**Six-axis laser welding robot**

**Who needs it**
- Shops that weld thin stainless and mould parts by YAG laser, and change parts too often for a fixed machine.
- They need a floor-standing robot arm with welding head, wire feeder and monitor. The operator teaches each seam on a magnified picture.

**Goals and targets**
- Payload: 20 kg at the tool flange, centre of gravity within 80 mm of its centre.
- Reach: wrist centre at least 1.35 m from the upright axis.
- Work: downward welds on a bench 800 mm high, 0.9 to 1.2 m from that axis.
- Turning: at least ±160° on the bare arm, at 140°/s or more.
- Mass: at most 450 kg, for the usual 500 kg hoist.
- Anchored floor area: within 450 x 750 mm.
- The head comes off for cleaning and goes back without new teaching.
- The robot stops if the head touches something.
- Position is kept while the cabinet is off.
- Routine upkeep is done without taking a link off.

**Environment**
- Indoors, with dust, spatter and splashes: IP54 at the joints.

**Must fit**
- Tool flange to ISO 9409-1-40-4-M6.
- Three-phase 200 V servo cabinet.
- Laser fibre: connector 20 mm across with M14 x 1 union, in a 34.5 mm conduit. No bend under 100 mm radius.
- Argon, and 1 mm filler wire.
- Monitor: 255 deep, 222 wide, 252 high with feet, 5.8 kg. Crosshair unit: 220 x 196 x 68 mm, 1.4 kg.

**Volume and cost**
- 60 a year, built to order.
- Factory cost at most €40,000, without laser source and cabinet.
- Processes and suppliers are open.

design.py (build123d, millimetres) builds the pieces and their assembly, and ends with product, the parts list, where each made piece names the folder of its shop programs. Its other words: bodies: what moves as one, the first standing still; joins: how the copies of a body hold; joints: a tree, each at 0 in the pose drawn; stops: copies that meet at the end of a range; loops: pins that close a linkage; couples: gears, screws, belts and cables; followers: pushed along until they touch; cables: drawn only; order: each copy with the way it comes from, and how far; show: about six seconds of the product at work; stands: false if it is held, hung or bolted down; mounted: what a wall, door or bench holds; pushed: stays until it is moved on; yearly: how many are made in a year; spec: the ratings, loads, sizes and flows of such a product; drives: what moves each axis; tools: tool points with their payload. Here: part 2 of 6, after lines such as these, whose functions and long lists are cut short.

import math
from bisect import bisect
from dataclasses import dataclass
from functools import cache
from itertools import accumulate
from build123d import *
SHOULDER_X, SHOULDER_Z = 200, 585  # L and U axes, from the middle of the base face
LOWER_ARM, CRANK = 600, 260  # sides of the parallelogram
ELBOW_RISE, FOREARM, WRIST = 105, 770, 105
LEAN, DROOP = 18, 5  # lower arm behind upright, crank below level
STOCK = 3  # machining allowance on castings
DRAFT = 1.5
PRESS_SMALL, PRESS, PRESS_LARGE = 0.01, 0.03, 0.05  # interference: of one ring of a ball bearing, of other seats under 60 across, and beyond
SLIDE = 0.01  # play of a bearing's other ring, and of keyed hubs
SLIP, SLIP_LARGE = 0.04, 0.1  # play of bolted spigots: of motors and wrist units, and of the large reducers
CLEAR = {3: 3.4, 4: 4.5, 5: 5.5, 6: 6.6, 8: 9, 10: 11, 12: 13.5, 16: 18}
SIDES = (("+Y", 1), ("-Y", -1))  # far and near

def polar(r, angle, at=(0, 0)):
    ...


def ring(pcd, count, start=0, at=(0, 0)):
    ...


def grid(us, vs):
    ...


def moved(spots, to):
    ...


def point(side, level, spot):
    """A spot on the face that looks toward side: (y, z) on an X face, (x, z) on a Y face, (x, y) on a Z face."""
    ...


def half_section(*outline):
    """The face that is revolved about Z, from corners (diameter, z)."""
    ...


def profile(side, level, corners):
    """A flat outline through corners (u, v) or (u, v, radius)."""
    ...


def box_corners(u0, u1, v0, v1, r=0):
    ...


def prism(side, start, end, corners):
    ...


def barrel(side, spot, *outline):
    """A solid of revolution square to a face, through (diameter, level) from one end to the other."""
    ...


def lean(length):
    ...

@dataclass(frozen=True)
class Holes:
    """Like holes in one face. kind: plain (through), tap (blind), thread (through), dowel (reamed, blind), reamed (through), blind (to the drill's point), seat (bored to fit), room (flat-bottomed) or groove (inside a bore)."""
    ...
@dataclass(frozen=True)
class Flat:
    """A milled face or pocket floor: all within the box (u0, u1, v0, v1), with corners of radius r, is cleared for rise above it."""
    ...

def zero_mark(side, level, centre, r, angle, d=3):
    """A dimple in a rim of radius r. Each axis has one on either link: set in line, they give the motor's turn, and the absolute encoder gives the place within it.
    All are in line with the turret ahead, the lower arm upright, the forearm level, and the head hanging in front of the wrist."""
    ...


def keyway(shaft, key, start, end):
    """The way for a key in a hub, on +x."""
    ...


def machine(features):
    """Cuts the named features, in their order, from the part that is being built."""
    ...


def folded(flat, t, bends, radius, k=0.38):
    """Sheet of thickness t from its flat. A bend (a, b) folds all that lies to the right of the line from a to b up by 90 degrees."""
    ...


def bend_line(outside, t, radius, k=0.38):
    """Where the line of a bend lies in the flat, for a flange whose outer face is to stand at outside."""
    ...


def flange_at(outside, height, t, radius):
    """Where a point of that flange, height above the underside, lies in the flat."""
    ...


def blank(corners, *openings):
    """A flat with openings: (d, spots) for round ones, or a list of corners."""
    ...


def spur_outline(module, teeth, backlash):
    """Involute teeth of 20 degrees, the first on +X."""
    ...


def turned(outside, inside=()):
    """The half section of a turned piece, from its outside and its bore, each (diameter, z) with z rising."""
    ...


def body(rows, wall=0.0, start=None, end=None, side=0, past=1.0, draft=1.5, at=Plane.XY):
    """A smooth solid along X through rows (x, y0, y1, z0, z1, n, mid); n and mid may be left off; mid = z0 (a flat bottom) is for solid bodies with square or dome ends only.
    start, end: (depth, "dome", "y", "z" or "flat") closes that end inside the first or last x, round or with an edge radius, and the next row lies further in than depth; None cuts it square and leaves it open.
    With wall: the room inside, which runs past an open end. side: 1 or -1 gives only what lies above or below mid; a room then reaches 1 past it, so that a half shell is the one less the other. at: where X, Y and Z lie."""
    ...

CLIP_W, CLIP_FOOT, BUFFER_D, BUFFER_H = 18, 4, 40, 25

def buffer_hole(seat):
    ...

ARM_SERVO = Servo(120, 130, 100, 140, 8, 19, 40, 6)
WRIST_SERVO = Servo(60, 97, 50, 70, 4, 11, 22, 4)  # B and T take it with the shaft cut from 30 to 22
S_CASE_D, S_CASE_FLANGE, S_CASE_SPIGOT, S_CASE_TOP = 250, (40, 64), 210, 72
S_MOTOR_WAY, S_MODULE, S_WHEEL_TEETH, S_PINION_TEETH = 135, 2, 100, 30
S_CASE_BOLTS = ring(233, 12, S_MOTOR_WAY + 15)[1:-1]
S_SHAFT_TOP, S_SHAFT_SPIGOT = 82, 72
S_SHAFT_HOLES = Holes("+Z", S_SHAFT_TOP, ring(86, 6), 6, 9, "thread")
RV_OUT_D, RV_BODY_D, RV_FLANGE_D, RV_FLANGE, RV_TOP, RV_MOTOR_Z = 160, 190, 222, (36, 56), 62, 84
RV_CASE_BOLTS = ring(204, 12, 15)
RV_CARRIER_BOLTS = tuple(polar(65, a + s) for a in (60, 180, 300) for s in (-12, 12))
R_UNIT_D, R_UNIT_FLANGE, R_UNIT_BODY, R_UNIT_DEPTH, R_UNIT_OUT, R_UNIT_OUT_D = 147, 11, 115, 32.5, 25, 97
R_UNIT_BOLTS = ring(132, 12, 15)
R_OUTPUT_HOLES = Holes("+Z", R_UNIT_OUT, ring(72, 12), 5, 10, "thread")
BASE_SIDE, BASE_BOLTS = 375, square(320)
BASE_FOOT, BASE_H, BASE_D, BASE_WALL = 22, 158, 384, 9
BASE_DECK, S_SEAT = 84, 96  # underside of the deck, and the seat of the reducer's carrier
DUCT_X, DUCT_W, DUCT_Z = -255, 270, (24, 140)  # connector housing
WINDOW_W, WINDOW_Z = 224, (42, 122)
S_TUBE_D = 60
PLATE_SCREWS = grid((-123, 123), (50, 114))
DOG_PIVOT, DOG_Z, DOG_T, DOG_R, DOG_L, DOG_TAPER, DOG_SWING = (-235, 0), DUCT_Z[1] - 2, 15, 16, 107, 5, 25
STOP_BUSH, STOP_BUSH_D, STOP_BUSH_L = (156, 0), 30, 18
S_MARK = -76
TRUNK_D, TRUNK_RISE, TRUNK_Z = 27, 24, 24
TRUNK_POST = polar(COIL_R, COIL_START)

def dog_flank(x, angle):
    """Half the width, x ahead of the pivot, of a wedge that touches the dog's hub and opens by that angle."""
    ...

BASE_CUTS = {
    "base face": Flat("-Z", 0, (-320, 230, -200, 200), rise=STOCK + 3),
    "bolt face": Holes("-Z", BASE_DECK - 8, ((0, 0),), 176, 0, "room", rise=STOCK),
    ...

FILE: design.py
@cache
def base_outside():
    top, rim = BASE_H + STOCK, BASE_D - 2 * lean(BASE_H)
    with BuildPart() as base:
        with BuildSketch(Plane.XY.offset(-STOCK)):
            RectangleRounded(BASE_SIDE, BASE_SIDE, 18)
        extrude(amount=BASE_FOOT + STOCK, taper=DRAFT)
        revolve(half_section((0, -STOCK), (BASE_D + 1, -STOCK), (rim, top), (rim - 2 * BASE_WALL, top), (rim - 2 * BASE_WALL - 4, S_SEAT + 6), (rim - 2 * BASE_WALL - 16, S_SEAT),
                             (236, S_SEAT), (226, S_SEAT + 4 + STOCK), (0, S_SEAT + 4 + STOCK)), Axis.Z)
        with BuildPart() as duct:
            with BuildSketch(Plane.XY.offset(-STOCK)):
                with Locations((DUCT_X / 2 - 50, 0)):
                    RectangleRounded(-DUCT_X - 100 + 2 * STOCK + 4, DUCT_W + 6, 8)
            extrude(amount=DUCT_Z[1] + STOCK, taper=1.1)
            Cylinder(rim / 2 - 4, 2 * top, mode=Mode.SUBTRACT)
    return base.part


@cache
def base_room(prints=0):
    """The cable room under the deck and in the connector housing."""
    inside = BASE_D - 2 * BASE_WALL
    with BuildPart() as room:
        revolve(half_section((0, -STOCK - prints), (inside + 2 * lean(prints), -STOCK - prints), (inside - 4, BASE_DECK - 6), (inside - 16, BASE_DECK), (200, BASE_DECK), (168, BASE_DECK - 8 - STOCK), (0, BASE_DECK - 8 - STOCK)), Axis.Z)
        add(prism("+X", DUCT_X + 12, -100, box_corners(-WINDOW_W / 2, WINDOW_W / 2, 12, BASE_DECK - 2, 8)))
        with BuildPart():
            add(prism("+X", DUCT_X - 6 - prints, -100, box_corners(-WINDOW_W / 2 + 2, WINDOW_W / 2 - 2, *WINDOW_Z, 8)))
            Cylinder(BASE_D / 2 - 2, 2 * BASE_H, mode=Mode.SUBTRACT)
        add(barrel("+Z", TRUNK_POST, (20, TRUNK_Z + TRUNK_RISE), (22, BASE_DECK)), mode=Mode.SUBTRACT)
    return room.part


def make_base():
    with BuildPart() as base:
        add(base_outside())
        add(base_room(), mode=Mode.SUBTRACT)
        machine(BASE_CUTS)
    return base.part


def stop_dog_flat():
    return blank([(x, s * dog_flank(x, -DOG_TAPER), r) for x, s, r in ((-DOG_R, -1, DOG_R - 0.5), (DOG_L, -1, 6), (DOG_L, 1, 6), (-DOG_R, 1, DOG_R - 0.5))], (16.3, ((0, 0),)))


def make_stop_dog():
    with BuildPart() as dog:
        extrude(stop_dog_flat(), DOG_T, dir=(0, 0, 1))
    return dog.part


def make_dog_screw():
    """Shoulder screw 16 x 16, M12."""
    with BuildPart() as screw:
        revolve(turned([(10, -18), (12, -17), (12, -4), (9.6, -4), (9.6, 0), (16, 0), (16, 16), (24, 16), (24, 25), (22, 26)]), Axis.Z)
        with BuildSketch(Plane.XY.offset(26)):
            RegularPolygon(4, 6, major_radius=False)
        extrude(amount=-6.6, mode=Mode.SUBTRACT)
    return screw.part


# Connector plate, seen from behind: x is the base's -y, y its z. Its two sockets, power below and signals above, are of size 16B
PLATE_T, SOCKET_SPOTS, AIR_SPOT, BOARD_SPOT = 5, ((-58, 60), (-58, 104)), (14, 64), (66, 82)
SOCKET_CUTOUT, SOCKET_SCREWS, BASE_PLUG_H = (82, 35), grid((-51.5, 51.5), (-16, 16)), 100
BOARD_SIZE, BOARD_T, BOARD_HOLES, BOARD_STAND = (70, 56), 1.6, grid((-30, 30), (-23, 23)), 10
BOARD_PLUG, CELL_SPOT, EARTH_SPOT, LUG_T = (-20, -13), (-26, 8), (14, 106), 2
# The battery board sits on a lid of its own, and comes out with it on a slack lead while the plate and its plugs stay
BATTERY_WINDOW, BATTERY_LID, BATTERY_SCREWS = (37, 31), (41, 45), grid((-30, 30), (-37.5, 37.5))  # half sizes
BATTERY_LID_HOLES = {"board": Holes("+Z", PLATE_T, BOARD_HOLES, 3, PLATE_T, "thread")}
CELL_HOLES = moved(((2.75, 6), (49.23, -6)), CELL_SPOT)  # of the holder for one AA cell, Keystone 2460
PLATE_HOLES = {
    "sockets": Holes("+Z", PLATE_T, tuple(screw for spot in SOCKET_SPOTS for screw in moved(SOCKET_SCREWS, spot)), 4, PLATE_T, "thread"),
    "battery lid": Holes("+Z", PLATE_T, moved(BATTERY_SCREWS, BOARD_SPOT), 4, PLATE_T, "thread"),
    "earth": Holes("+Z", PLATE_T, (EARTH_SPOT,), 4, PLATE_T, "thread"),
}


def connector_plate_flat():
    opening = lambda x, y, w, h: box_corners(x - w, x + w, y - h, y + h, 2)
    return blank(box_corners(-132, 132, 30, 134, 5), (CLEAR[5], PLATE_SCREWS), (14.2, (AIR_SPOT,)), opening(*BOARD_SPOT, *BATTERY_WINDOW), *[opening(*spot, SOCKET_CUTOUT[0] / 2, SOCKET_CUTOUT[1] / 2) for spot in SOCKET_SPOTS])


def battery_lid_flat():
    w, h = BATTERY_LID
    return blank(box_corners(-w, w, -h, h, 5), (CLEAR[4], BATTERY_SCREWS))


def make_battery_lid():
    with BuildPart() as lid:
        extrude(battery_lid_flat(), PLATE_T, dir=(0, 0, 1))
        machine(BATTERY_LID_HOLES)
    return lid.part


def make_connector_plate():
    with BuildPart() as plate:
        extrude(connector_plate_flat(), PLATE_T, dir=(0, 0, 1))
        machine(PLATE_HOLES)
    return plate.part


@cache
def make_base_socket():
    with BuildPart() as socket:
        add([prism("+Z", 0, 4, box_corners(-56.5, 56.5, -21.5, 21.5, 4)), prism("+Z", 4, 28, box_corners(-46.5, 46.5, -21, 21, 6)), prism("+Z", -14, 0, box_corners(-39, 39, -15, 15, 2))])
        add(prism("+Z", 12, 28, box_corners(-39, 39, -15, 15, 2)), mode=Mode.SUBTRACT)
        machine({"screws": Holes("+Z", 4, SOCKET_SCREWS, CLEAR[4], 4)})
    return socket.part


@cache
def make_base_plug():
    with BuildPart() as plug:
        add([prism("+Z", 12, 28, box_corners(-39, 39, -15 - PRESS / 2, 15 + PRESS / 2, 2)), prism("+Z", 28, 82, box_corners(-46.5, 46.5, -21, 21, 6)), barrel("+Z", (0, 0), (36, 82), (36, 92), (29, BASE_PLUG_H))])
        add([prism("+Z", 20, 50, box_corners(s * 47, s * 50, -10, 10, 1)) + prism("+Z", 40, 50, box_corners(s * 46, s * 48, -10, 10)) for s in (1, -1)])  # latches
    return plug.part


def make_air_union():
    """Bulkhead push-in union for 6 mm tube."""
    with BuildPart() as union:
        revolve(turned([(14, -18), (14, 0), (19, 0), (19, 6), (14, 6), (14, 14)], [(6, -18), (6, 14)]), Axis.Z)
    return union.part


def make_battery_board():
    with BuildPart() as board:
        extrude(blank(box_corners(-BOARD_SIZE[0] / 2, BOARD_SIZE[0] / 2, -BOARD_SIZE[1] / 2, BOARD_SIZE[1] / 2), (3.2, BOARD_HOLES), (2.64, CELL_HOLES)), BOARD_T, dir=(0, 0, 1))
    return board.part


S_TUBE = ([(S_TUBE_D - 1, 0), (S_TUBE_D + PRESS_LARGE, 1.5), (S_TUBE_D + PRESS_LARGE, 20), (64, 20), (64, 24), (S_TUBE_D, 24), (S_TUBE_D, 141), (S_TUBE_D - 2, 144)], [(54, 0), (52, 1), (52, 143), (54, 144)])


def make_s_cable_tube():
    with BuildPart() as tube:
        revolve(turned(*S_TUBE), Axis.Z)
    return tube.part


# ---------------------------------------------------------------- Turret (its origin is the base's)
RING_D, RING_Z, DECK_Z, PAD_Z = 430, BASE_H + 2, 215, 220
S_SEAL_Z = PAD_Z - 5  # top of the lip seal; the tube hood is pressed into the same seat above it
RING_CHAMFER = 1  # cast on the lower edge, which is wider than the mill travels
CHEEK_R, CHEEK_IN, CHEEK_OUT, CHEEK_WALL = 130, 98, 168, 13
CHEEK_NOSE_Z, CHEEK_TOE = 450, (192, 136)  # where the front edge turns back, and where it meets the ring inside and outside
CHEEK_HEEL = -20
ARM_FACE_Y = 92  # the carriers' faces
SHOULDER = (SHOULDER_X, SHOULDER_Z)
S_MOTOR = polar(S_MODULE * (S_WHEEL_TEETH + S_PINION_TEETH) / 2, S_MOTOR_WAY)
SHELF = ((150, DECK_Z - 5), (200, DECK_Z - 5), (266, 276), (266, 294), (236, 346), (216, 346), (216, 332), (228, 332), (250, 290), (250, 282), (194, 226), (150, 226))
STOP_FACE = Plane((251, 0, 320), (0, 1, 0), (math.cos(math.radians(30)), 0, 0.5))
S_NIPPLE = ((74, 0), (-60, -42))  # grease nipple and vent plug
STAND_BOLTS = grid((95, 145), (315, 400))
CRANK_BUFFER = Plane((213.5, -45, 301.5), (0, 1, 0), point("+Y", 0, polar(1, 165)))
ROD_BUFFER = Plane((-165.5, -6, 237), (0, 1, 0), point("+Y", 0, polar(1, 112)))  # met by the rod all along the lower arm's rear limit
LIFT_X, LIFT_Y, LIFT_Z = 108, 116, 704  # for two eye bolts M16, which go in with the monitor stand off
TRUNK_CLAMP_Z, TRUNK_SCREWS = PAD_Z + 19, grid((70, 90), (-TRUNK_RISE - 17,))
HEEL_LEAN = 13  # of the cheeks' back edges
LOOP_PAD = Plane((21, 120, 408), point("+Y", 0, polar(1, 90 - HEEL_LEAN)), point("+Y", 0.04, polar(1, 180 - HEEL_LEAN)))  # where the harness's loop begins
ARM_MARK = 45
TURRET_CUTS = {
    "underside": Flat("-Z", RING_Z, (-222, 222, -245, 245)),
    "case seat": Holes("-Z", RING_Z, ((0, 0),), S_CASE_SPIGOT, 39, "seat"),
    "case bolts": Holes("-Z", RING_Z, S_CASE_BOLTS, 10, 20, "tap"),
    "stop bush": Holes("-Z", RING_Z, (STOP_BUSH,), 16, 26, "tap"),
    "motor pad": Flat("+Z", PAD_Z, (S_MOTOR[0] - 68, S_MOTOR[0] + 68, S_MOTOR[1] - 68, S_MOTOR[1] + 68), r=10),
    "seal pad": Holes("+Z", PAD_Z, ((0, 0),), 108, 0, "room", rise=STOCK),
    "motor seat": Holes("+Z", PAD_Z, (S_MOTOR,), ARM_SERVO.spigot, 48, "seat"),
    "motor bolts": Holes("+Z", PAD_Z, moved(ARM_SERVO.bolts, S_MOTOR), 8, 15, "tap"),
    "seal seat": Holes("+Z", PAD_Z, ((0, 0),), 80, PAD_Z - S_SEAL_Z + 8, "seat"),
    "tube way": Holes("+Z", S_SEAL_Z - 8, ((0, 0),), 66, 9),
    "nipple face": Holes("+Z", DECK_Z - 2, S_NIPPLE, 20, 0, "room", rise=STOCK),
    "nipple": Holes("+Z", DECK_Z - 2, S_NIPPLE, 6, 14, "thread"),
    **{f"{name} {side}": feature for side, s in SIDES for name, feature in {
        "cheek face": Holes(side, s * CHEEK_OUT, (SHOULDER,), 262, 0, "room", rise=STOCK),
        "flange room": Holes(side, s * CHEEK_OUT, (SHOULDER,), RV_FLANGE_D + 2, CHEEK_OUT - ARM_FACE_Y - RV_FLANGE[0], "room"),
        "reducer seat": Holes(side, s * (ARM_FACE_Y + RV_FLANGE[0]), (SHOULDER,), RV_BODY_D, 31, "seat"),
        "reducer bolts": Holes(side, s * (ARM_FACE_Y + RV_FLANGE[0]), moved(RV_CASE_BOLTS, SHOULDER), 8, 18, "tap"),
    }.items()},
    "stand pad": Flat("-Y", -CHEEK_OUT, (50, 190, 280, 470), r=10),
    "stand bolts": Holes("-Y", -CHEEK_OUT, STAND_BOLTS, 8, CHEEK_WALL, "thread"),
}
TURRET_HOLES = {
    "drains": Holes("+Z", DECK_Z - 1.7, ((-165, -50), (-55, -160), (-40, 172)), 9, 14, rise=1),  # they hold the casting on the mill
    "stop screw": Holes(STOP_FACE, 0, ((0, 0),), 8, 24, "thread"),
    "crank buffer": buffer_hole(CRANK_BUFFER),
    "rod buffer": buffer_hole(ROD_BUFFER),
    "eye bolts": Holes("+Z", LIFT_Z, grid((LIFT_X,), (-LIFT_Y, LIFT_Y)), 16, 28, "tap", rise=1),
    "bracket screws": Holes("+Z", PAD_Z, TRUNK_SCREWS, 5, 11, "tap"),
    "clamp screw": Holes(LOOP_PAD, 0, ((0, 0),), 5, 10, "tap"),
    "S mark": zero_mark("+Z", RING_Z + 6, (0, 0), RING_D / 2 + 6, S_MARK),
    **{f"arm mark {side}": zero_mark(side, s * (CHEEK_IN + 8), SHOULDER, CHEEK_R + 1, ARM_MARK) for side, s in SIDES},
}


def tapered(side, start, end, outline):
    """A cast wall from its parting at start, with draft; outline(shrink) gives its corners."""
    return Solid.make_loft([profile(side, start, outline(0)).outer_wire(), profile(side, end, outline(lean(abs(end - start)))).outer_wire()], ruled=True)


def cheek_outline(y, inset, toe):
    """Round over the shoulder, upright in front, and slanting back to the ring."""
    r, foot = CHEEK_R - inset, DECK_Z - 8 + max(inset - 8, 0) * 3
    back = polar(r, 166, SHOULDER)
    at = lambda *p: point("+Y", y, p)
    corners = [at(SHOULDER_X + r, SHOULDER_Z), at(SHOULDER_X + r, CHEEK_NOSE_Z + inset / 3), at(toe - inset, foot), at(CHEEK_HEEL + inset, foot), at(*back)]
    return Wire([*[Edge.make_line(p, q) for p, q in zip(corners, corners[1:])], Edge.make_three_point_arc(at(*back), at(SHOULDER_X, SHOULDER_Z + r), corners[0])])


@cache
def cheek():
    """The far cheek, hollow toward the middle below the reducer's seat."""
    inner, outer = CHEEK_TOE
    with BuildPart() as side:
        sections = [(CHEEK_IN, 2, inner), (CHEEK_IN + 3, -1, inner), (CHEEK_OUT - 7, 0.5, outer), (CHEEK_OUT - 3, 2.2, outer), (CHEEK_OUT - 1, 6, outer)]
        add(Solid.make_loft([cheek_outline(*s) for s in sections], ruled=True))
        add(barrel("+Y", SHOULDER, (2 * CHEEK_R - 18, CHEEK_OUT - 8), (2 * CHEEK_R - 20, CHEEK_OUT + STOCK)))
        with BuildPart(mode=Mode.SUBTRACT):
            add(Solid.make_loft([cheek_outline(CHEEK_IN - 1, 13, inner), cheek_outline(CHEEK_OUT - CHEEK_WALL, 15, outer + 12)], ruled=True))
            add(barrel("+Y", SHOULDER, (2 * CHEEK_R - 8, 0), (2 * CHEEK_R - 8, CHEEK_OUT)), mode=Mode.SUBTRACT)
            add(prism("+Y", 0, CHEEK_OUT, box_corners(180, 192, 0, SHOULDER_Z)), mode=Mode.SUBTRACT)  # rib
        add(tapered("+Y", CHEEK_IN + 1, LIFT_Y + 18, lambda d: [(LIFT_X - 18 + d, LIFT_Z - 60), (LIFT_X + 56, LIFT_Z - 12), (LIFT_X + 56, LIFT_Z - d), (LIFT_X - 18 + d, LIFT_Z - d, 5)]))  # lifting lug
    return side.part


@cache
def turret_outside():
    low = RING_Z - STOCK
    with BuildPart() as turret:
        revolve(half_section((0, low), (RING_D - 2 * (STOCK + RING_CHAMFER), low), (RING_D, RING_Z + RING_CHAMFER), (RING_D, DECK_Z - 12), (RING_D - 6, DECK_Z - 5), (RING_D - 20, DECK_Z - 2), (0, DECK_Z)), Axis.Z)
        add(prism("+Z", low + 12, DECK_Z + 8, [(-100, -150), (-100, -120), (-205, -120), (-205, 120), (-100, 120), (-100, 150), (-236, 150, 12), (-236, -150, 12)]))  # cable guard
        add([cheek(), mirror(cheek(), Plane.XZ, mode=Mode.PRIVATE)])
        add(prism("+Y", -CHEEK_IN - 4, CHEEK_IN + 4, [(*c, 5) for c in SHELF]))
        add(barrel(STOP_FACE, (0, 0), (50, -24), (60, -5), (58, 0)))
        add(prism("-Y", 4 - CHEEK_OUT, -CHEEK_OUT - STOCK, box_corners(66, 176, 292, 454, 8)))
        add(prism("+Z", DECK_Z - 14, PAD_Z + STOCK, box_corners(S_MOTOR[0] - 62, S_MOTOR[0] + 62, S_MOTOR[1] - 62, S_MOTOR[1] + 62, 8)))
        add(barrel("+Z", (0, 0), (102, DECK_Z - 4), (98, PAD_Z + STOCK)))
        add([barrel(CRANK_BUFFER, (0, 0), (BUFFER_D + 2, -41), (BUFFER_D + 2, 0)), barrel(ROD_BUFFER, (0, 0), (BUFFER_D - 4, -33), (BUFFER_D + 2, -6), (BUFFER_D + 2, 0))])
        add(prism("+Z", DECK_Z - 4, PAD_Z, box_corners(TRUNK_SCREWS[0][0] - 11, TRUNK_SCREWS[1][0] + 11, -TRUNK_RISE - 28, -TRUNK_RISE - 2, 4)))
        add(prism(LOOP_PAD, -9, 0, [(-14, -20), (14, -20), (12, 14), (-12, 14)]))
        add(prism("+Z", low, RING_Z + 12, [polar(RING_D / 2 + r, S_MARK + a) for r, a in ((-3, -2.5), (6, -1.6), (6, 1.6), (-3, 2.5))]))  # tab of the S mark
    return turret.part


@cache
def turret_room():
    """The hollows under the deck: the gear room in the middle, and the ring round its wall."""
    low = RING_Z - STOCK
    with BuildPart() as room:
        revolve(half_section((262, low), (RING_D - 20, low), (RING_D - 22, DECK_Z - 20), (RING_D - 36, DECK_Z - 14), (280, DECK_Z - 14), (266, DECK_Z - 21)), Axis.Z)
        add([barrel("+Z", S_MOTOR, (166, low), (170, DECK_Z)), barrel("+Z", STOP_BUSH, (36, low), (39, DECK_Z))], mode=Mode.SUBTRACT)
        add(barrel("+Z", (0, 0), (S_CASE_SPIGOT - 2 * STOCK, low), (S_CASE_SPIGOT - 2 * STOCK - 2, RING_Z + 39 - STOCK)))
    return room.part


def cheek_bores(prints=0):
    """The cored holes for the reducers."""
    steps = [(RV_BODY_D - 10, CHEEK_IN - 1), (RV_BODY_D - 8, ARM_FACE_Y + RV_FLANGE[0] + STOCK), (RV_FLANGE_D - 6, ARM_FACE_Y + RV_FLANGE[0] + STOCK), (RV_FLANGE_D - 4, CHEEK_OUT + STOCK + prints)]
    return [barrel("+Y", SHOULDER, *[(d, s * y) for d, y in steps]) for s in (1, -1)]


def make_turret():
    with BuildPart() as turret:
        add(turret_outside())
        add([turret_room(), *cheek_bores()], mode=Mode.SUBTRACT)
        machine(TURRET_CUTS | TURRET_HOLES)
    return turret.part


# Tube hood: it turns with the turret over the end of the S tube, which stands still. The harness's sleeve ends below the neck,
# where soft putty that doesn't set fills the gaps round the eleven lines
def make_tube_hood():
    """Its flange seats on z = 0."""
    with BuildPart() as hood:
        revolve(half_section((30, -17), (40, -17), (40, 2), (66, 2), (66, -4.8), (79, -4.8), (80 + PRESS_LARGE, -4.3), (80 + PRESS_LARGE, 0), (88, 0), (88, 3), (84, 5), (30, 5)), Axis.Z)
    return hood.part


# Harness bracket: it holds the clamp over the S tube
TRUNK_BRACKET_T, TRUNK_FOOT_X = 3, (TRUNK_SCREWS[0][0] - 10, TRUNK_SCREWS[1][0] + 10)
TRUNK_BENDS = [tuple((x, -bend_line(TRUNK_CLAMP_Z - PAD_Z, TRUNK_BRACKET_T, TRUNK_BRACKET_T)) for x in TRUNK_FOOT_X)]
TRUNK_BRACKET_HOLES = {"clamp screw": Holes("-Z", 0, ((0, 0),), 5, TRUNK_BRACKET_T, "thread")}


def harness_bracket_flat():
    (x0, x1), foot = TRUNK_FOOT_X, lambda reach: -flange_at(TRUNK_CLAMP_Z - PAD_Z, reach, TRUNK_BRACKET_T, TRUNK_BRACKET_T)
    return blank([(-12, -9, 3), (x0, -9, 2), (x0, foot(27), 3), (x1, foot(27), 3), (x1, 9, 8), (-12, 9, 3)], (CLEAR[5], tuple((x, foot(-y - TRUNK_RISE)) for x, y in TRUNK_SCREWS)))


def make_harness_bracket():
    with BuildPart() as bracket:
        add(folded(harness_bracket_flat(), TRUNK_BRACKET_T, TRUNK_BENDS, TRUNK_BRACKET_T))
        machine(TRUNK_BRACKET_HOLES)
    return bracket.part


def make_stop_pad():
    """Rubber buffer 56 x 9 on a steel plate, with a stud M8."""
    with BuildPart() as pad:
        revolve(turned([(8, -18), (8, 0), (56, 0), (56, 5), (50, 9)]), Axis.Z)
    return pad.part


# Spur stage of the S axis
BACKLASH, S_FACE, S_PINION_Z = 0.1, 16, 177
S_WHEEL = ([(S_MODULE * (S_WHEEL_TEETH + 2), 0), (S_MODULE * (S_WHEEL_TEETH + 2), S_FACE)], [(S_SHAFT_SPIGOT + 1, 0), (S_SHAFT_SPIGOT, 0.5), (S_SHAFT_SPIGOT, S_FACE)])
S_WHEEL_HOLES = {"screws": Holes("+Z", S_FACE, S_SHAFT_HOLES.spots, CLEAR[6], S_FACE, head=(11, 7))}
S_PINION = ([(S_MODULE * (S_PINION_TEETH + 2), 0), (S_MODULE * (S_PINION_TEETH + 2), S_FACE + 2), (40, S_FACE + 2), (40, 35), (38, 36)], [(ARM_SERVO.shaft, 0), (ARM_SERVO.shaft, 35.5), (ARM_SERVO.shaft + 1, 36)])
S_PINION_HOLES = {"set screw": Holes("+X", 20, ((0, 27),), 6, 9, "thread")}


def cut_teeth(module, teeth, start, end):
    """Cuts the gaps from the blank that is being built."""
    with BuildPart() as gaps:
        add(barrel("+Z", (0, 0), (module * (teeth + 4), start), (module * (teeth + 4), end)))
        add(Solid.extrude(Pos(0, 0, start) * spur_outline(module, teeth, BACKLASH), (0, 0, end - start)), mode=Mode.SUBTRACT)
    add(gaps.part, mode=Mode.SUBTRACT)


def make_s_wheel():
    with BuildPart() as wheel:
        revolve(turned(*S_WHEEL), Axis.Z)
        cut_teeth(S_MODULE, S_WHEEL_TEETH, 0, S_FACE)
        machine(S_WHEEL_HOLES)
    return wheel.part


def make_s_pinion():
    with BuildPart() as pinion:
        revolve(turned(*S_PINION), Axis.Z)
        cut_teeth(S_MODULE, S_PINION_TEETH, 0, S_FACE + 2)
        add(keyway(ARM_SERVO.shaft, ARM_SERVO.key, 0, 36), mode=Mode.SUBTRACT)
        machine(S_PINION_HOLES)
    return pinion.part


# Motor base, in its reducer's frame: it closes the grease room and carries the motor and the input seal
MOTOR_SEAL_Z = 72
MOTOR_BASE = ([(RV_FLANGE_D - 1, RV_FLANGE[1]), (RV_FLANGE_D, RV_FLANGE[1] + 0.5), (RV_FLANGE_D, RV_MOTOR_Z - 5), (RV_FLANGE_D - 10, RV_MOTOR_Z)],
              [(RV_BODY_D + 1, RV_FLANGE[1]), (RV_BODY_D, RV_FLANGE[1] + 0.5), (RV_BODY_D, 65), (38, 65), (38, MOTOR_SEAL_Z), (47, MOTOR_SEAL_Z), (47, 79.5), (48, 80), (ARM_SERVO.spigot, 80), (ARM_SERVO.spigot, RV_MOTOR_Z - 0.5), (ARM_SERVO.spigot + 1, RV_MOTOR_Z)])
MOTOR_BASE_HOLES = {
    "case bolts": Holes("+Z", RV_MOTOR_Z, RV_CASE_BOLTS, CLEAR[8], RV_MOTOR_Z - RV_FLANGE[1], head=(14, 12)),
    "motor bolts": Holes("+Z", RV_MOTOR_Z, ARM_SERVO.bolts, 8, 12, "tap"),  # blind: the grease room lies behind
    "nipple": Holes("+Z", RV_MOTOR_Z, ((-80, 0), (80, 0)), 6, RV_MOTOR_Z - 65, "thread"),  # and the vent plug
}


def make_motor_base():
    with BuildPart() as disc:
        revolve(turned(*MOTOR_BASE), Axis.Z)
        machine(MOTOR_BASE_HOLES)
    return disc.part


def make_grease_nipple():
    """DIN 71412 A, M6 x 1."""
    with BuildPart() as nipple:
        revolve(turned([(6, -5.5), (6, 0), (7, 0), (7, 4), (4.5, 5), (6.5, 7.5), (4, 10)]), Axis.Z)
        with BuildSketch():
            RegularPolygon(4.5, 6, major_radius=False)
        extrude(amount=3)
    return nipple.part


# ---------------------------------------------------------------- Pivots of the parallelogram
# An eye holds two taper roller bearings and two lip seals; a flanged pin enters each from the fork's outside.
# The bearings are packed with grease for life. The pins slide in fork and cone, and come out by hand; shims under their caps, picked at assembly, set the preload.
PIVOT_SEAT_D, PIVOT_SEAT, PIVOT_BORE = 47, 23, 40.5  # the bore is the abutment of a 32005
PIN_D, PIN_JOURNAL, PIN_CAP_D, PIN_CAP, PIN_FORK = 35, 25, 70, 16, 32  # PIN_FORK: from the eye's face to the cap's seat
PIN_SCREWS = ring(53, 4, 45)
LUG_Y, EYE_Y, EYE_R, EAR_IN, EAR_R = 68, 26, 33, 29, 44
SHIM_T, PIN_SEAT, CONE_SEAT = 0.5, PIN_D - 0.02, PIN_JOURNAL - SLIDE
PIN_END = -SHIM_T - PIN_FORK - PIVOT_SEAT
PIN_SHOULDER = PIN_END + 15
PIVOT_PIN = ([(PIN_JOURNAL - 3, PIN_END), (CONE_SEAT, PIN_END + 2.5), (CONE_SEAT, PIN_SHOULDER), (PIN_D - 3, PIN_SHOULDER), (PIN_SEAT, PIN_SHOULDER + 1.5), (PIN_SEAT, 0),
              (PIN_CAP_D, 0), (PIN_CAP_D, PIN_CAP - 5), (PIN_CAP_D - 4, PIN_CAP - 3), (40, PIN_CAP - 3), (36, PIN_CAP)],)
PIVOT_PIN_HOLES = {"screws": Holes("+Z", PIN_CAP - 3, PIN_SCREWS, CLEAR[6], PIN_CAP - 3, head=(11, 6))}


def eye_cuts(name, spot, y, d):
    return {f"{name} {what} {side}": feature for side, s in SIDES for what, feature in {
        "face": Holes(side, s * y, (spot,), d, 0, "room", rise=STOCK),
        "bore": Holes(side, s * (y - PIVOT_SEAT), (spot,), PIVOT_BORE, y - PIVOT_SEAT + 0.5, rise=PIVOT_SEAT),
        "seat": Holes(side, s * y, (spot,), PIVOT_SEAT_D - PRESS, PIVOT_SEAT, "seat"),
    }.items()}


def fork_cuts(name, spot, y, rise=(STOCK, STOCK)):
    return {f"{name} {what} {side}": feature for (side, s), clear in zip(SIDES, rise) for what, feature in {
        "face": Holes(side, s * (y + PIN_FORK), (spot,), PIN_CAP_D + 6, 0, "room", rise=clear),
        "seat": Holes(side, s * (y + PIN_FORK), (spot,), PIN_D, PIN_FORK, "seat"),
        "screws": Holes(side, s * (y + PIN_FORK), moved(PIN_SCREWS, spot), 6, 15, "tap"),
    }.items()}


def make_pivot_pin():
    with BuildPart() as pin:
        revolve(turned(*PIVOT_PIN), Axis.Z)
        machine(PIVOT_PIN_HOLES)
    return pin.part


def pivot_shim_flat():
    with BuildSketch() as shim:
        Circle(PIN_CAP_D / 2)
        Circle(PIN_D / 2 + 0.2, mode=Mode.SUBTRACT)
        with Locations(*PIN_SCREWS):
            Circle(CLEAR[6] / 2, mode=Mode.SUBTRACT)
    return shim.sketch.face()


def make_pivot_shim():
    with BuildPart() as shim:
        extrude(pivot_shim_flat(), SHIM_T, dir=(0, 0, 1))
    return shim.part


# ---------------------------------------------------------------- Lower arm (x along it, z toward its back)
HUB_R, HUB_NEAR, ARM_WALL, CROTCH = 100, -66, 7, 512
DISC_R, TINE_R = 117, 44  # the arm stays within the mill's 762
LOWER_ARM_ROWS = [(0, -60, 60, -93, 93, 7), (120, -61, 61, -91, 91, 7), (280, -64, 64, -73, 73, 7), (400, -68, 68, -56, 56, 7), (470, -71, 71, -48, 48, 7), (CROTCH, -72, 72, -45, 45, 7)]
TINE_ROWS = [(420, 44, 62, -36, 36, 6), (470, 50, 80, -42, 42, 6), (505, 62, 96, -46, 46, 6), *((x, 71, 98, -TINE_R, TINE_R, 6) for x in (535, 580, LOWER_ARM + TINE_R))]
RELIEF_D, RELIEF_Y = 96, ARM_FACE_Y - 8  # in the middle of the carrier's seat
ARM_WINDOW = (150, 0)  # harness entry in the back
THROAT_X, THROAT_HALF, THROAT_LIP, THROAT_Z = 484, 24, 5, 43  # a notch with round lips in the back of the crotch, where the harness passes with the forearm raised
HARNESS_SPOT, HARNESS_Z, HARNESS_RISE, HARNESS_D = (75, 36), 95, 20, 18  # its clamp, beside the rod's sweep
ARM_BUFFER = Plane((LOWER_ARM / 2, 0, 87))  # on the back: the rod meets it at both ends of U
HUB_PLUG = (29, -30)
LOWER_ARM_CUTS = {
    "disc face": Holes("+Y", ARM_FACE_Y + 4, ((0, 0),), 2 * DISC_R + 10, 0, "room", rise=STOCK),
    "carrier seat": Holes("+Y", ARM_FACE_Y + 4, ((0, 0),), RV_OUT_D, 4, "seat"),
    "carrier bolts": Holes("+Y", ARM_FACE_Y, RV_CARRIER_BOLTS, 12, 24, "tap"),
    **fork_cuts("elbow", (LOWER_ARM, 0), LUG_Y),
    "plug face": Holes("-Z", -HUB_R, (HUB_PLUG,), 24, 0, "room", rise=STOCK),
    "plug": Holes("-Z", -HUB_R, (HUB_PLUG,), 10, 19, "thread", fine=1),
}
LOWER_ARM_HOLES = {
    "clamp screw": Holes("+Z", HARNESS_Z, (HARNESS_SPOT,), 5, 15, "thread"),
    "buffer": buffer_hole(ARM_BUFFER),
    "zero mark": zero_mark("+Y", ARM_FACE_Y - 4, (0, 0), DISC_R, ARM_MARK - 90),
}


@cache
def lower_arm_outside():
    tine = body(TINE_ROWS, end=(TINE_R, "y"))
    with BuildPart() as arm:
        add(body(LOWER_ARM_ROWS))
        add(barrel("+Y", (0, 0), (2 * HUB_R - 40, HUB_NEAR), (2 * HUB_R - 10, HUB_NEAR + 1), (2 * HUB_R, HUB_NEAR + 7), (2 * HUB_R, 54), (2 * HUB_R + 14, 64), (2 * DISC_R - 12, 66), (2 * DISC_R, 72), (2 * DISC_R, ARM_FACE_Y + 2), (2 * DISC_R - 4, ARM_FACE_Y + 4 + STOCK)))
        add(barrel("+Y", (0, 0), (RELIEF_D - 4, RELIEF_Y), (RELIEF_D, RELIEF_Y + 2), (RELIEF_D, ARM_FACE_Y + 10)), mode=Mode.SUBTRACT)
        add([barrel("+Z", HARNESS_SPOT, (32, HARNESS_Z - 12), (30, HARNESS_Z)), barrel(ARM_BUFFER, (0, 0), (BUFFER_D + 4, -23), (BUFFER_D, 0)), barrel("+Z", HUB_PLUG, (19.5, -HUB_R - STOCK), (22, 12 - HUB_R))])
        add([tine, mirror(tine, Plane.XZ, mode=Mode.PRIVATE)])
        add([barrel("+Y", (LOWER_ARM, 0), (PIN_CAP_D + 4, s * (LUG_Y + 12)), (PIN_CAP_D + 2, s * (LUG_Y + PIN_FORK + STOCK))) for _, s in SIDES])
    return arm.part


def arm_throat():
    """Round at its end, and open toward the elbow."""
    low, high, out = THROAT_Z - THROAT_LIP, THROAT_Z + THROAT_LIP, THROAT_HALF + THROAT_LIP
    with BuildPart() as throat:
        with BuildSketch(Plane.YZ.offset(THROAT_X)) as half:
            with BuildLine():
                Polyline((out, low), (out, 20), (0, 20), (0, high + 6), (out, high + 6), (out, high))
                ThreePointArc((out, high), (THROAT_HALF, THROAT_Z), (out, low))
            make_face()
        revolve(axis=Axis((THROAT_X, 0, 0), (0, 0, 1)), revolution_arc=180)
        extrude(half.sketch, CROTCH + 1 - THROAT_X, dir=(1, 0, 0))
        extrude(mirror(half.sketch, Plane.XZ, mode=Mode.PRIVATE), CROTCH + 1 - THROAT_X, dir=(1, 0, 0))
    return throat.part


@cache
def lower_arm_room(prints=0):
    """The core: it is held through the hub's near side, the harness entry and the crotch."""
    rows = [(x, y0 + ARM_WALL, y1 - ARM_WALL, z0 + ARM_WALL, z1 - ARM_WALL, 5) for x, y0, y1, z0, z1, _ in LOWER_ARM_ROWS[:-1]] + [(CROTCH - 12, -58, 58, -36, 36, 4)]
    with BuildPart() as room:
        add(body(rows))
        add(barrel("+Y", (0, 0), (130, HUB_NEAR - prints), (130, HUB_NEAR + 10), (2 * HUB_R - 24, HUB_NEAR + 11), (2 * HUB_R - 24, 48), (2 * HUB_R - 40, 58)))
        add(prism("+X", CROTCH - 20, CROTCH + prints, box_corners(-36, 36, -28, 28, 16)))
        add([barrel("+Z", ARM_WINDOW, (62, 40), (58, 92 + prints)), arm_throat()])
    return room.part


def make_lower_arm():
    with BuildPart() as arm:
        add(lower_arm_outside())
        add(lower_arm_room(), mode=Mode.SUBTRACT)
        machine(LOWER_ARM_CUTS | LOWER_ARM_HOLES)
    return arm.part


def make_hub_plug():
    """Screw plug DIN 910, M10 x 1."""
    with BuildPart() as plug:
        revolve(turned([(9, -8), (10, -7.5), (10, 0), (14, 0), (14, 3)]), Axis.Z)
        with BuildSketch(Plane.XY.offset(3)):
            RegularPolygon(5, 6, major_radius=False)
        extrude(amount=6)
    return plug.part


# ---------------------------------------------------------------- Crank (x along it, z toward its underside)
CRANK_WEB = (-ARM_FACE_Y - 4, -69)
CRANK_CUTS = {
    "disc face": Holes("-Y", CRANK_WEB[0], ((0, 0),), 2 * HUB_R + 6, 0, "room", rise=STOCK),
    "carrier seat": Holes("-Y", CRANK_WEB[0], ((0, 0),), RV_OUT_D, 4, "seat"),
    "carrier bolts": Holes("-Y", -ARM_FACE_Y, RV_CARRIER_BOLTS, 12, ARM_FACE_Y + CRANK_WEB[1], "thread"),
    **fork_cuts("rod", (CRANK, 0), EYE_Y, rise=(STOCK, 40)),
    "zero mark": zero_mark("-Y", 4 - ARM_FACE_Y, (0, 0), HUB_R - 0.7, ARM_MARK - 180 - DROOP),
}


@cache
def crank_casting():
    outer, inner = CRANK_WEB
    web = lambda s: [(0, 96 - s), (CRANK + 50 - s, 68 - s, 30), (CRANK + 50 - s, s - 50, 48), (0, s - 96)]
    ear = lambda s: box_corners(CRANK - EAR_R + s, CRANK + EAR_R - s, s - PIN_CAP_D / 2 - 1, 64 - s, 38)
    with BuildPart() as crank:
        add(tapered("+Y", inner, outer + 2, web))
        add(barrel("+Y", (0, 0), (2 * HUB_R - 2, outer - STOCK), (2 * HUB_R, inner)))
        add(tapered("+Y", inner, EYE_Y + PIN_FORK - 2, lambda s: ear(s - 3)))
        add(barrel("+Y", (CRANK, 0), (PIN_CAP_D + 4, EYE_Y), (PIN_CAP_D + 2, EYE_Y + PIN_FORK + STOCK)))
        add(crank_gap(), mode=Mode.SUBTRACT)
        add(barrel("+Y", (0, 0), (80, outer - STOCK), (78, inner)), mode=Mode.SUBTRACT)
        add(barrel("+Y", (CRANK, 0), (PIN_CAP_D + 1, outer), (PIN_CAP_D - 2, inner - 1)), mode=Mode.SUBTRACT)
    return crank.part


def crank_gap():
    """The room for the rod's eye; the bridge between the ears passes under it."""
    return prism("+X", CRANK - 80, CRANK + 80, box_corners(-EAR_IN, EAR_IN, -80, EYE_R + 6, 5))


def make_crank():
    with BuildPart() as crank:
        add(crank_casting())
        machine(CRANK_CUTS)
    return crank.part

# ---------------------------------------------------------------- Link rod (x along it)
ROD_ROWS = [(20, -25, 25, -18, 18, 5), (90, -22, 22, -17, 17, 5), (LOWER_ARM / 2, -23, 23, -17, 17, 5), (LOWER_ARM - 90, -22, 22, -17, 17, 5), (LOWER_ARM - 20, -25, 25, -18, 18, 5)]
PULL_Y = Plane((0, 0, 0), (1, 0, 0), (0, -1, 0))  # for links that part at y = 0: their rows give height, then width
ROD_CUTS = {**eye_cuts("lower eye", (0, 0), EYE_Y, 2 * EYE_R + 4), **eye_cuts("upper eye", (LOWER_ARM, 0), EYE_Y, 2 * EYE_R + 4)}


@cache
def rod_casting():
    with BuildPart() as rod:
        add(body(ROD_ROWS, at=PULL_Y))
        add([barrel("+Y", (x, 0), (2 * EYE_R - 2, -EYE_Y - STOCK), (2 * EYE_R, 0), (2 * EYE_R - 2, EYE_Y + STOCK)) for x in (0, LOWER_ARM)])
    return rod.part


def make_link_rod():
    with BuildPart() as rod:
        add(rod_casting())
        machine(ROD_CUTS)
    return rod.part


# ---------------------------------------------------------------- Elbow housing (its origin is the elbow's axis)
TAIL = polar(CRANK, 180 + DROOP)
R_AXIS, R_SEAT_X, R_BARREL_D = (0, ELBOW_RISE), 50, 154
HOUSING_ROWS = [(TAIL[0] - 20, -44, 14, -50, 50, 5), (-240, -56, 56, -57, 57, 5), (-200, -42, 98, -62, 62, 4.5), (-150, -16, 134, -69, 69, 4), (-100, 3, 159, -75, 75, 3.6), (-50, 20, 175, -79, 79, 3.2), (0, 27, 181, -79, 79, 2.8), (44, 29, 181, -76, 76, 2.2)]
HOUSING_ROOM = [(-190, 40, 84, -40, 40, 3), (-150, 0, 122, -58, 58, 3.6), (-100, 13, 149, -66, 66, 3.4), (-50, 34, 166, -70, 70, 3), (0, 42, 172, -70, 70, 2.8), (32, 46, 168, -66, 66, 2.4)]
SIDE_FACE_Y, SIDE_WINDOW, SIDE_COVER = 82, (-127, 26, 72, 138), (-142, 38, 56, 154)
SIDE_SCREWS = grid((-132, -52, 28), (63, 147))
SIDE_DOWELS, SIDE_DOWEL_SUNK = ((-80, 63), (-10, 147)), 7.5  # a round pin and a diamond pin
USER_SOCKET, SEAM_X, SEAM_Z = (-130, 72), -25, (72, 138)
BELLY_HOLE, BELLY_Z, AIR_OUTLET = (-92, 0), -2, (-165, 52)
TRAY_TILT = 25
TRAY_TOP = Plane(Pos(-250, 0, 112) * Rot(0, -TRAY_TILT, 0))
TRAY_T, TRAY_BOLTS = 5, grid((125, 195), (-48, 30))
HOUSING_CUTS = {
    **eye_cuts("elbow", (0, 0), LUG_Y, 84),
    **fork_cuts("tail", TAIL, EYE_Y, rise=(8, 8)),
    "cover face": Flat("+Y", SIDE_FACE_Y, (-198, 100, 44, 176)),
    "cover screws": Holes("+Y", SIDE_FACE_Y, SIDE_SCREWS, 5, 10, "tap"),
    "cover dowels": Holes("+Y", SIDE_FACE_Y, SIDE_DOWELS, 4.98, 8, "dowel"),
    "socket face": Holes("-Y", -72, (USER_SOCKET,), 46, 0, "room", rise=6),
    "socket": Holes("-Y", -72, (USER_SOCKET,), 24, 22, "thread", fine=1.5),
    "outlet face": Holes("+Y", 71, (AIR_OUTLET,), 32, 0, "room", rise=6),
    "outlet": Holes("+Y", 71, (AIR_OUTLET,), 14, 26, "thread", fine=1),
    "gland face": Holes("-Z", BELLY_Z, (BELLY_HOLE,), 46, 0, "room", rise=STOCK),
    "gland": Holes("-Z", BELLY_Z, (BELLY_HOLE,), 32, 28, "thread", fine=1.5),
    "reducer face": Holes("+X", R_SEAT_X, (R_AXIS,), R_BARREL_D + 6, 0, "room", rise=STOCK),
    "reducer seat": Holes("+X", R_SEAT_X, (R_AXIS,), R_UNIT_BODY, R_UNIT_DEPTH + 1.5, "seat"),
    "reducer bolts": Holes("+X", R_SEAT_X, moved(R_UNIT_BOLTS, R_AXIS), 5, 12, "tap"),
    "zero mark": zero_mark("+X", R_SEAT_X - 5, R_AXIS, R_BARREL_D / 2, 90),
    "tray face": Flat(TRAY_TOP, -TRAY_T, (85, 235, -115, 100), rise=STOCK),
    "tray bolts": Holes(TRAY_TOP, -TRAY_T, TRAY_BOLTS, 8, 14, "tap"),
}


def tail_gap():
    return prism("+Y", -EAR_IN, EAR_IN, [(-340, -100), (-146, -100), (-146, -40, 10), (-205, 12, 20), (-222, 120), (-340, 120)])


@cache
def housing_outside():
    (x0, x1, z0, z1), shell = SIDE_COVER, body(HOUSING_ROWS, at=PULL_Y)
    with BuildPart() as housing:
        add(shell)
        add(prism("+Z", *SEAM_Z, [(SEAM_X - 2, -85), (SEAM_X + 2, -85), (SEAM_X + 1, -60), (SEAM_X - 1, -60)]) - Pos(0, 1, 0) * shell, mode=Mode.SUBTRACT)
        add(barrel("+Y", TAIL, (2 * EAR_R - 16, -EYE_Y - PIN_FORK - STOCK), (2 * EAR_R - 2, -EYE_Y - PIN_FORK + 4), (2 * EAR_R + 1, 0), (2 * EAR_R - 2, EYE_Y + PIN_FORK - 4), (2 * EAR_R - 16, EYE_Y + PIN_FORK + STOCK)))
        for _, s in SIDES:  # the pad of the harness's gland, and the lug that lies in the lower arm's fork
            add(tapered("+Y", 0, s * 26, lambda d: box_corners(BELLY_HOLE[0] - 26 + d, -48, BELLY_Z - STOCK + d, 24)))
            add(tapered("+Y", 0, s * (LUG_Y - 2), lambda d: [(-70 + d, 70), (-42 + d, -43 + d, 40), (43 - d, -43 + d, 40), (43 - d, 70)]))
        add(barrel("+Y", (0, 0), (74, -LUG_Y - STOCK), (78, 0), (74, LUG_Y + STOCK)))
        add(barrel("+X", R_AXIS, (R_BARREL_D - 14, 24), (R_BARREL_D, 36), (R_BARREL_D, R_SEAT_X + STOCK)))
        add(tapered("+Y", 30, SIDE_FACE_Y + STOCK, lambda d: box_corners(x0 + d - 1, x1 - d + 1, z0 + d - 1, z1 - d + 1, 10)))
        add([barrel("+Y", USER_SOCKET, (38, -75), (42, -50)), barrel("+Y", AIR_OUTLET, (28, 50), (26, 74))])
        for u in sorted({u for u, _ in TRAY_BOLTS}):  # saddles of the feeder tray
            add(prism(TRAY_TOP, -48, STOCK - TRAY_T, box_corners(u - 13, u + 13, -60, 42, 8)))
        add(tail_gap(), mode=Mode.SUBTRACT)
    return housing.part


@cache
def housing_room(prints=0):
    with BuildPart() as room:
        add(body(HOUSING_ROOM, at=PULL_Y))
        add(prism("+Y", 20, SIDE_FACE_Y + STOCK + prints, box_corners(*SIDE_WINDOW, 4)))
        add(barrel("+X", R_AXIS, (R_UNIT_BODY - 8, 20), (R_UNIT_BODY - 8, R_SEAT_X + STOCK + prints)))
    return room.part


def make_elbow_housing():
    with BuildPart() as housing:
        add(housing_outside())
        add(housing_room(), mode=Mode.SUBTRACT)
        machine(HOUSING_CUTS)
    return housing.part


def make_user_socket():
    """Round socket for the user's 17 leads, under its cap."""
    with BuildPart() as socket:
        revolve(turned([(24, -12), (24, 0), (40, 0), (40, 4), (30, 4), (30, 15), (26, 18), (8, 18), (8, 22)]), Axis.Z)
    return socket.part


def make_cable_gland(m, length, across, height, bore):
    """Its cap nut squeezes a rubber insert round the cables."""
    with BuildPart() as gland:
        revolve(turned([(m, -length), (m, 0), (across - 1, 0), (across - 1, 0.8 * height), (0.75 * across, height)]), Axis.Z)
        with BuildSketch(Plane.XY, Plane.XY.offset(0.4 * height)):
            RegularPolygon(across / 2, 6, major_radius=False)
        extrude(amount=0.3 * height)
        Hole(bore / 2)
    return gland.part


# R drive: the motor hangs on the side cover, and a belt, which runs dry, turns the reducer's hollow input.
# The motor's plate reaches out through the cover and is clamped in slots against a block. The belt goes in on the motor's pulley, with the plate pushed in,
# and the reducer's pulley enters its loop from the front. With the lid off, a spring balance in the plate's eye then sets the tension from outside, and the belt can be checked.
# The lid's hood closes over plate and block, so that the plate's slot needs no sliding seal
R_OFFSET, R_MOTOR_X, R_SHAFT_L, R_PLATE_T, R_COVER_T = 50.5, -22, 30, 8, 6
R_PLATE_HALF, R_BLOCK_T, R_BLOCK_H, R_SLACK, R_TAKE_UP = 31, 16, 18, 3, 1.5
R_COVER_Y = SIDE_FACE_Y + R_COVER_T
R_LID, R_LID_T, R_LID_SCREWS = (-54, 34, 68, 142), 2, grid((-49, 10), (76, 134))
R_HOOD, R_HOOD_ROOM, R_HOOD_H, R_BELT_WINDOW = (-44, -3, 70, 140), (-41, -6, 73, 137), 32, (-2, 24, 81, 129)
R_BLOCK_BOX = (R_MOTOR_X - R_BLOCK_T, R_MOTOR_X, ELBOW_RISE - R_PLATE_HALF, ELBOW_RISE + R_PLATE_HALF)  # in the cover's frame
R_BLOCK_SCREWS, R_CLAMP_SCREWS = grid((R_MOTOR_X - R_BLOCK_T / 2,), (ELBOW_RISE - 23, ELBOW_RISE + 23)), (-11, 11)
R_COVER_HOLES = {
    "dowels": Holes("+Z", R_COVER_T, SIDE_DOWELS, 5.02, R_COVER_T, "reamed"),
    "lid screws": Holes("-Z", 0, R_LID_SCREWS, 4, R_COVER_T, "thread"),
    "block screws": Holes("-Z", 0, R_BLOCK_SCREWS, 5, R_COVER_T, "thread"),
}
R_BLOCK_HOLES = {
    "cover screws": Holes("-Z", -R_BLOCK_H, R_BLOCK_SCREWS, CLEAR[5], R_BLOCK_H, head=(10, 8)),
    "clamp screws": Holes("+X", R_MOTOR_X, tuple((ELBOW_RISE + v, -R_BLOCK_H / 2) for v in R_CLAMP_SCREWS), 5, R_BLOCK_T, "thread"),
}
R_CLAMP_U = R_COVER_Y + R_BLOCK_H / 2 - R_OFFSET  # from the motor's axis
R_PLATE_BOX = (-R_PLATE_HALF, R_CLAMP_U + 19, -R_PLATE_HALF, R_PLATE_HALF)
R_PLATE_CUTS = {
    "motor seat": Holes("-Z", 0, ((0, 0),), WRIST_SERVO.spigot, R_PLATE_T, "seat"),
    "motor screws": Holes("-Z", 0, WRIST_SERVO.bolts, CLEAR[4], R_PLATE_T),
    "eye": Holes("-Z", 0, ((R_CLAMP_U + 13, 0),), CLEAR[4], R_PLATE_T),
    **{f"slot {k + 1}": Flat("-Z", R_PLATE_T + 0.3, (R_CLAMP_U - R_TAKE_UP - CLEAR[5] / 2, R_CLAMP_U + R_SLACK + CLEAR[5] / 2, v - CLEAR[5] / 2, v + CLEAR[5] / 2), R_PLATE_T + 0.3, 2.7) for k, v in enumerate(R_CLAMP_SCREWS)},
}
R_OUT_X, FOREARM_X, FOREARM_PILOT, R_TUBE_D = R_SEAT_X + R_UNIT_OUT, 88, 90, 34
FOREARM_BOLTS = tuple(polar(58, a) for a in (0, 45, 135, 180, 225, 315))
R_SKIRT_D, R_SKIRT_X = R_BARREL_D + 2, R_SEAT_X + 1  # the skirt covers the reducer's flange and screws
R_FLANGE = ([(R_BARREL_D, R_SKIRT_X), (R_SKIRT_D, R_SKIRT_X + 1), (R_SKIRT_D, 70), (140, FOREARM_X), (FOREARM_PILOT - SLIP, FOREARM_X), (FOREARM_PILOT - SLIP, FOREARM_X + 3.5), (FOREARM_PILOT - 1, FOREARM_X + 4)],
            [(R_UNIT_D + 2, R_SKIRT_X), (R_UNIT_D + 2, R_OUT_X - 7), (R_UNIT_D - 8, R_OUT_X - 2), (R_UNIT_OUT_D + 1, R_OUT_X - 2), (R_UNIT_OUT_D, R_OUT_X - 1.5), (R_UNIT_OUT_D, R_OUT_X), (R_TUBE_D, R_OUT_X), (R_TUBE_D, FOREARM_X + 3.5), (R_TUBE_D + 1, FOREARM_X + 4)])
R_FLANGE_HOLES = {
    "output screws": Holes("+Z", FOREARM_X + 4, R_OUTPUT_HOLES.spots, CLEAR[5], FOREARM_X + 4 - R_OUT_X, head=(10, 6)),
    "forearm bolts": Holes("+Z", FOREARM_X, FOREARM_BOLTS, 8, FOREARM_X - R_OUT_X + 2, "thread"),
    "zero mark": zero_mark("+Z", R_SKIRT_X + 5, (0, 0), R_SKIRT_D / 2, 90),
}
R_BARB_D, R_TUBE_BORE, R_TUBE_X, R_TUBE_HEAD = R_TUBE_D + 0.7, R_TUBE_D - 4.4, -10, R_TUBE_D + 6  # the tube snaps through the flange
R_TUBE = ([(R_TUBE_D - 1.4, R_TUBE_X), (R_TUBE_D - 0.4, R_TUBE_X + 1), (R_TUBE_D - 0.4, R_OUT_X - 3), (R_BARB_D, R_OUT_X - 0.6), (R_BARB_D, R_OUT_X - 0.2), (R_TUBE_D, R_OUT_X - 0.2), (R_TUBE_D, FOREARM_X + 4), (R_TUBE_HEAD, FOREARM_X + 4), (R_TUBE_HEAD, FOREARM_X + 7)],
          [(R_TUBE_BORE + 1, R_TUBE_X), (R_TUBE_BORE, R_TUBE_X + 0.5), (R_TUBE_BORE, FOREARM_X + 5), (R_TUBE_D - 1, FOREARM_X + 7)])


def r_cover_flat():
    plate_way = box_corners(R_MOTOR_X - 0.2, R_MOTOR_X + R_PLATE_T + 0.2, R_BLOCK_BOX[2] - 0.3, R_BLOCK_BOX[3] + 0.3)
    return blank(box_corners(*SIDE_COVER, 10), (CLEAR[5], SIDE_SCREWS), plate_way, box_corners(*R_BELT_WINDOW, 4))


def make_r_cover():
    with BuildPart() as cover:
        extrude(r_cover_flat(), R_COVER_T, dir=(0, 0, 1))
        machine(R_COVER_HOLES)
    return cover.part


def r_lid_gasket_flat():
    return blank(box_corners(*R_LID, 5), (CLEAR[4], R_LID_SCREWS), box_corners(*R_HOOD_ROOM, 4), box_corners(*R_BELT_WINDOW, 4))


def make_r_lid_gasket():
    with BuildPart() as gasket:
        extrude(r_lid_gasket_flat(), GASKET_T, dir=(0, 0, 1))
    return gasket.part


def make_r_belt_lid():
    """Its joint face is on z = 0, and its hood stands out toward -z."""
    with BuildPart() as lid:
        add([prism("+Z", -R_LID_T, 0, box_corners(*R_LID, 5)), prism("+Z", -R_HOOD_H, 0, box_corners(*R_HOOD, 6))])
        add(prism("+Z", R_LID_T - R_HOOD_H, 1, box_corners(*R_HOOD_ROOM, 4)), mode=Mode.SUBTRACT)
        machine({"screws": Holes("-Z", -R_LID_T, R_LID_SCREWS, CLEAR[4], R_LID_T)})
    return lid.part


def make_r_motor_plate():
    with BuildPart() as plate:
        add(prism("+Z", 0, R_PLATE_T, box_corners(*R_PLATE_BOX)))
        machine(R_PLATE_CUTS)
    return plate.part


def make_r_clamp_block():
    with BuildPart() as block:
        add(prism("+Z", -R_BLOCK_H, 0, box_corners(*R_BLOCK_BOX)))
        machine(R_BLOCK_HOLES)
    return block.part


def make_r_flange():
    with BuildPart() as flange:
        revolve(turned(*R_FLANGE), Axis.Z)
        machine(R_FLANGE_HOLES)
    return flange.part


def make_r_cable_tube():
    with BuildPart() as tube:
        revolve(turned(*R_TUBE), Axis.Z)
    return tube.part


# ---------------------------------------------------------------- Forearm (its origin is the wrist centre)
FLANGE_X, FLANGE_T, FLANGE_D = FOREARM_X - FOREARM, 14, 140
FORK_X, FORK_IN, FORK_OUT, FORK_R = -116, 43.5, 58, 49
COVER_BACK, COVER_R, COVER_H, COVER_WALL = -364, 46, 24, 3.5
GASKET_T, GASKET_SQUEEZE = 1, 0.2
FOREARM_ROWS = [(FLANGE_X + 8, -67, 67, -67, 67, 2), (-650, -57, 57, -57, 57, 2), (-605, -48, 48, -48, 48, 2), (-550, -44, 44, -44, 44, 2), (-450, -44, 44, -44, 44, 2.1), (-390, -47, 47, -51, 51, 3.5), (-330, -49, 49, -54, 54, 6),
                (-150, -49, 49, -54, 54, 7), (-100, -51, 51, -54, 54, 7), (-20, -51, 51, -54, 54, 7), (FORK_R, -51, 51, -54, 54, 7)]
FOREARM_ROOM = [(FLANGE_X + 10, -31, 31, -31, 31, 2), (-600, -38, 38, -38, 38, 2), (-450, -38, 38, -38, 38, 2.1), (-390, -40, 40, -44, 44, 3), (-330, -42, 42, -48, 48, 4.5), (FORK_X - 8, -42, 42, -48, 48, 4.5)]
BELT_SPAN = {"-Y": 180, "+Y": 255}  # B and T motors, behind the wrist centre
COVER_SCREWS, MOTOR_PLATE_SCREWS = grid((-362, -217, -62), (-39.5, 39.5)), grid((-41, 41), (-20, 20))
MOTOR_PLATE_T = 3
MOTOR_Y = FORK_OUT - MOTOR_PLATE_T
# The wrist runs on two thin ball bearings, set against each other. The near one lies between shoulders in the wrist and on the journal,
# the far one between a shim on the wrist and a snap ring in the cheek
B_OUT_Y, B_BEARING, B_BEARING_Y = -25, (60, 78, 10), (FORK_IN, 27)  # the flexspline's seat; the inner faces of the far and the near bearing
SNAP_RING, SNAP_Y = (74, 80.4, 2), B_BEARING_Y[0] + B_BEARING[2]
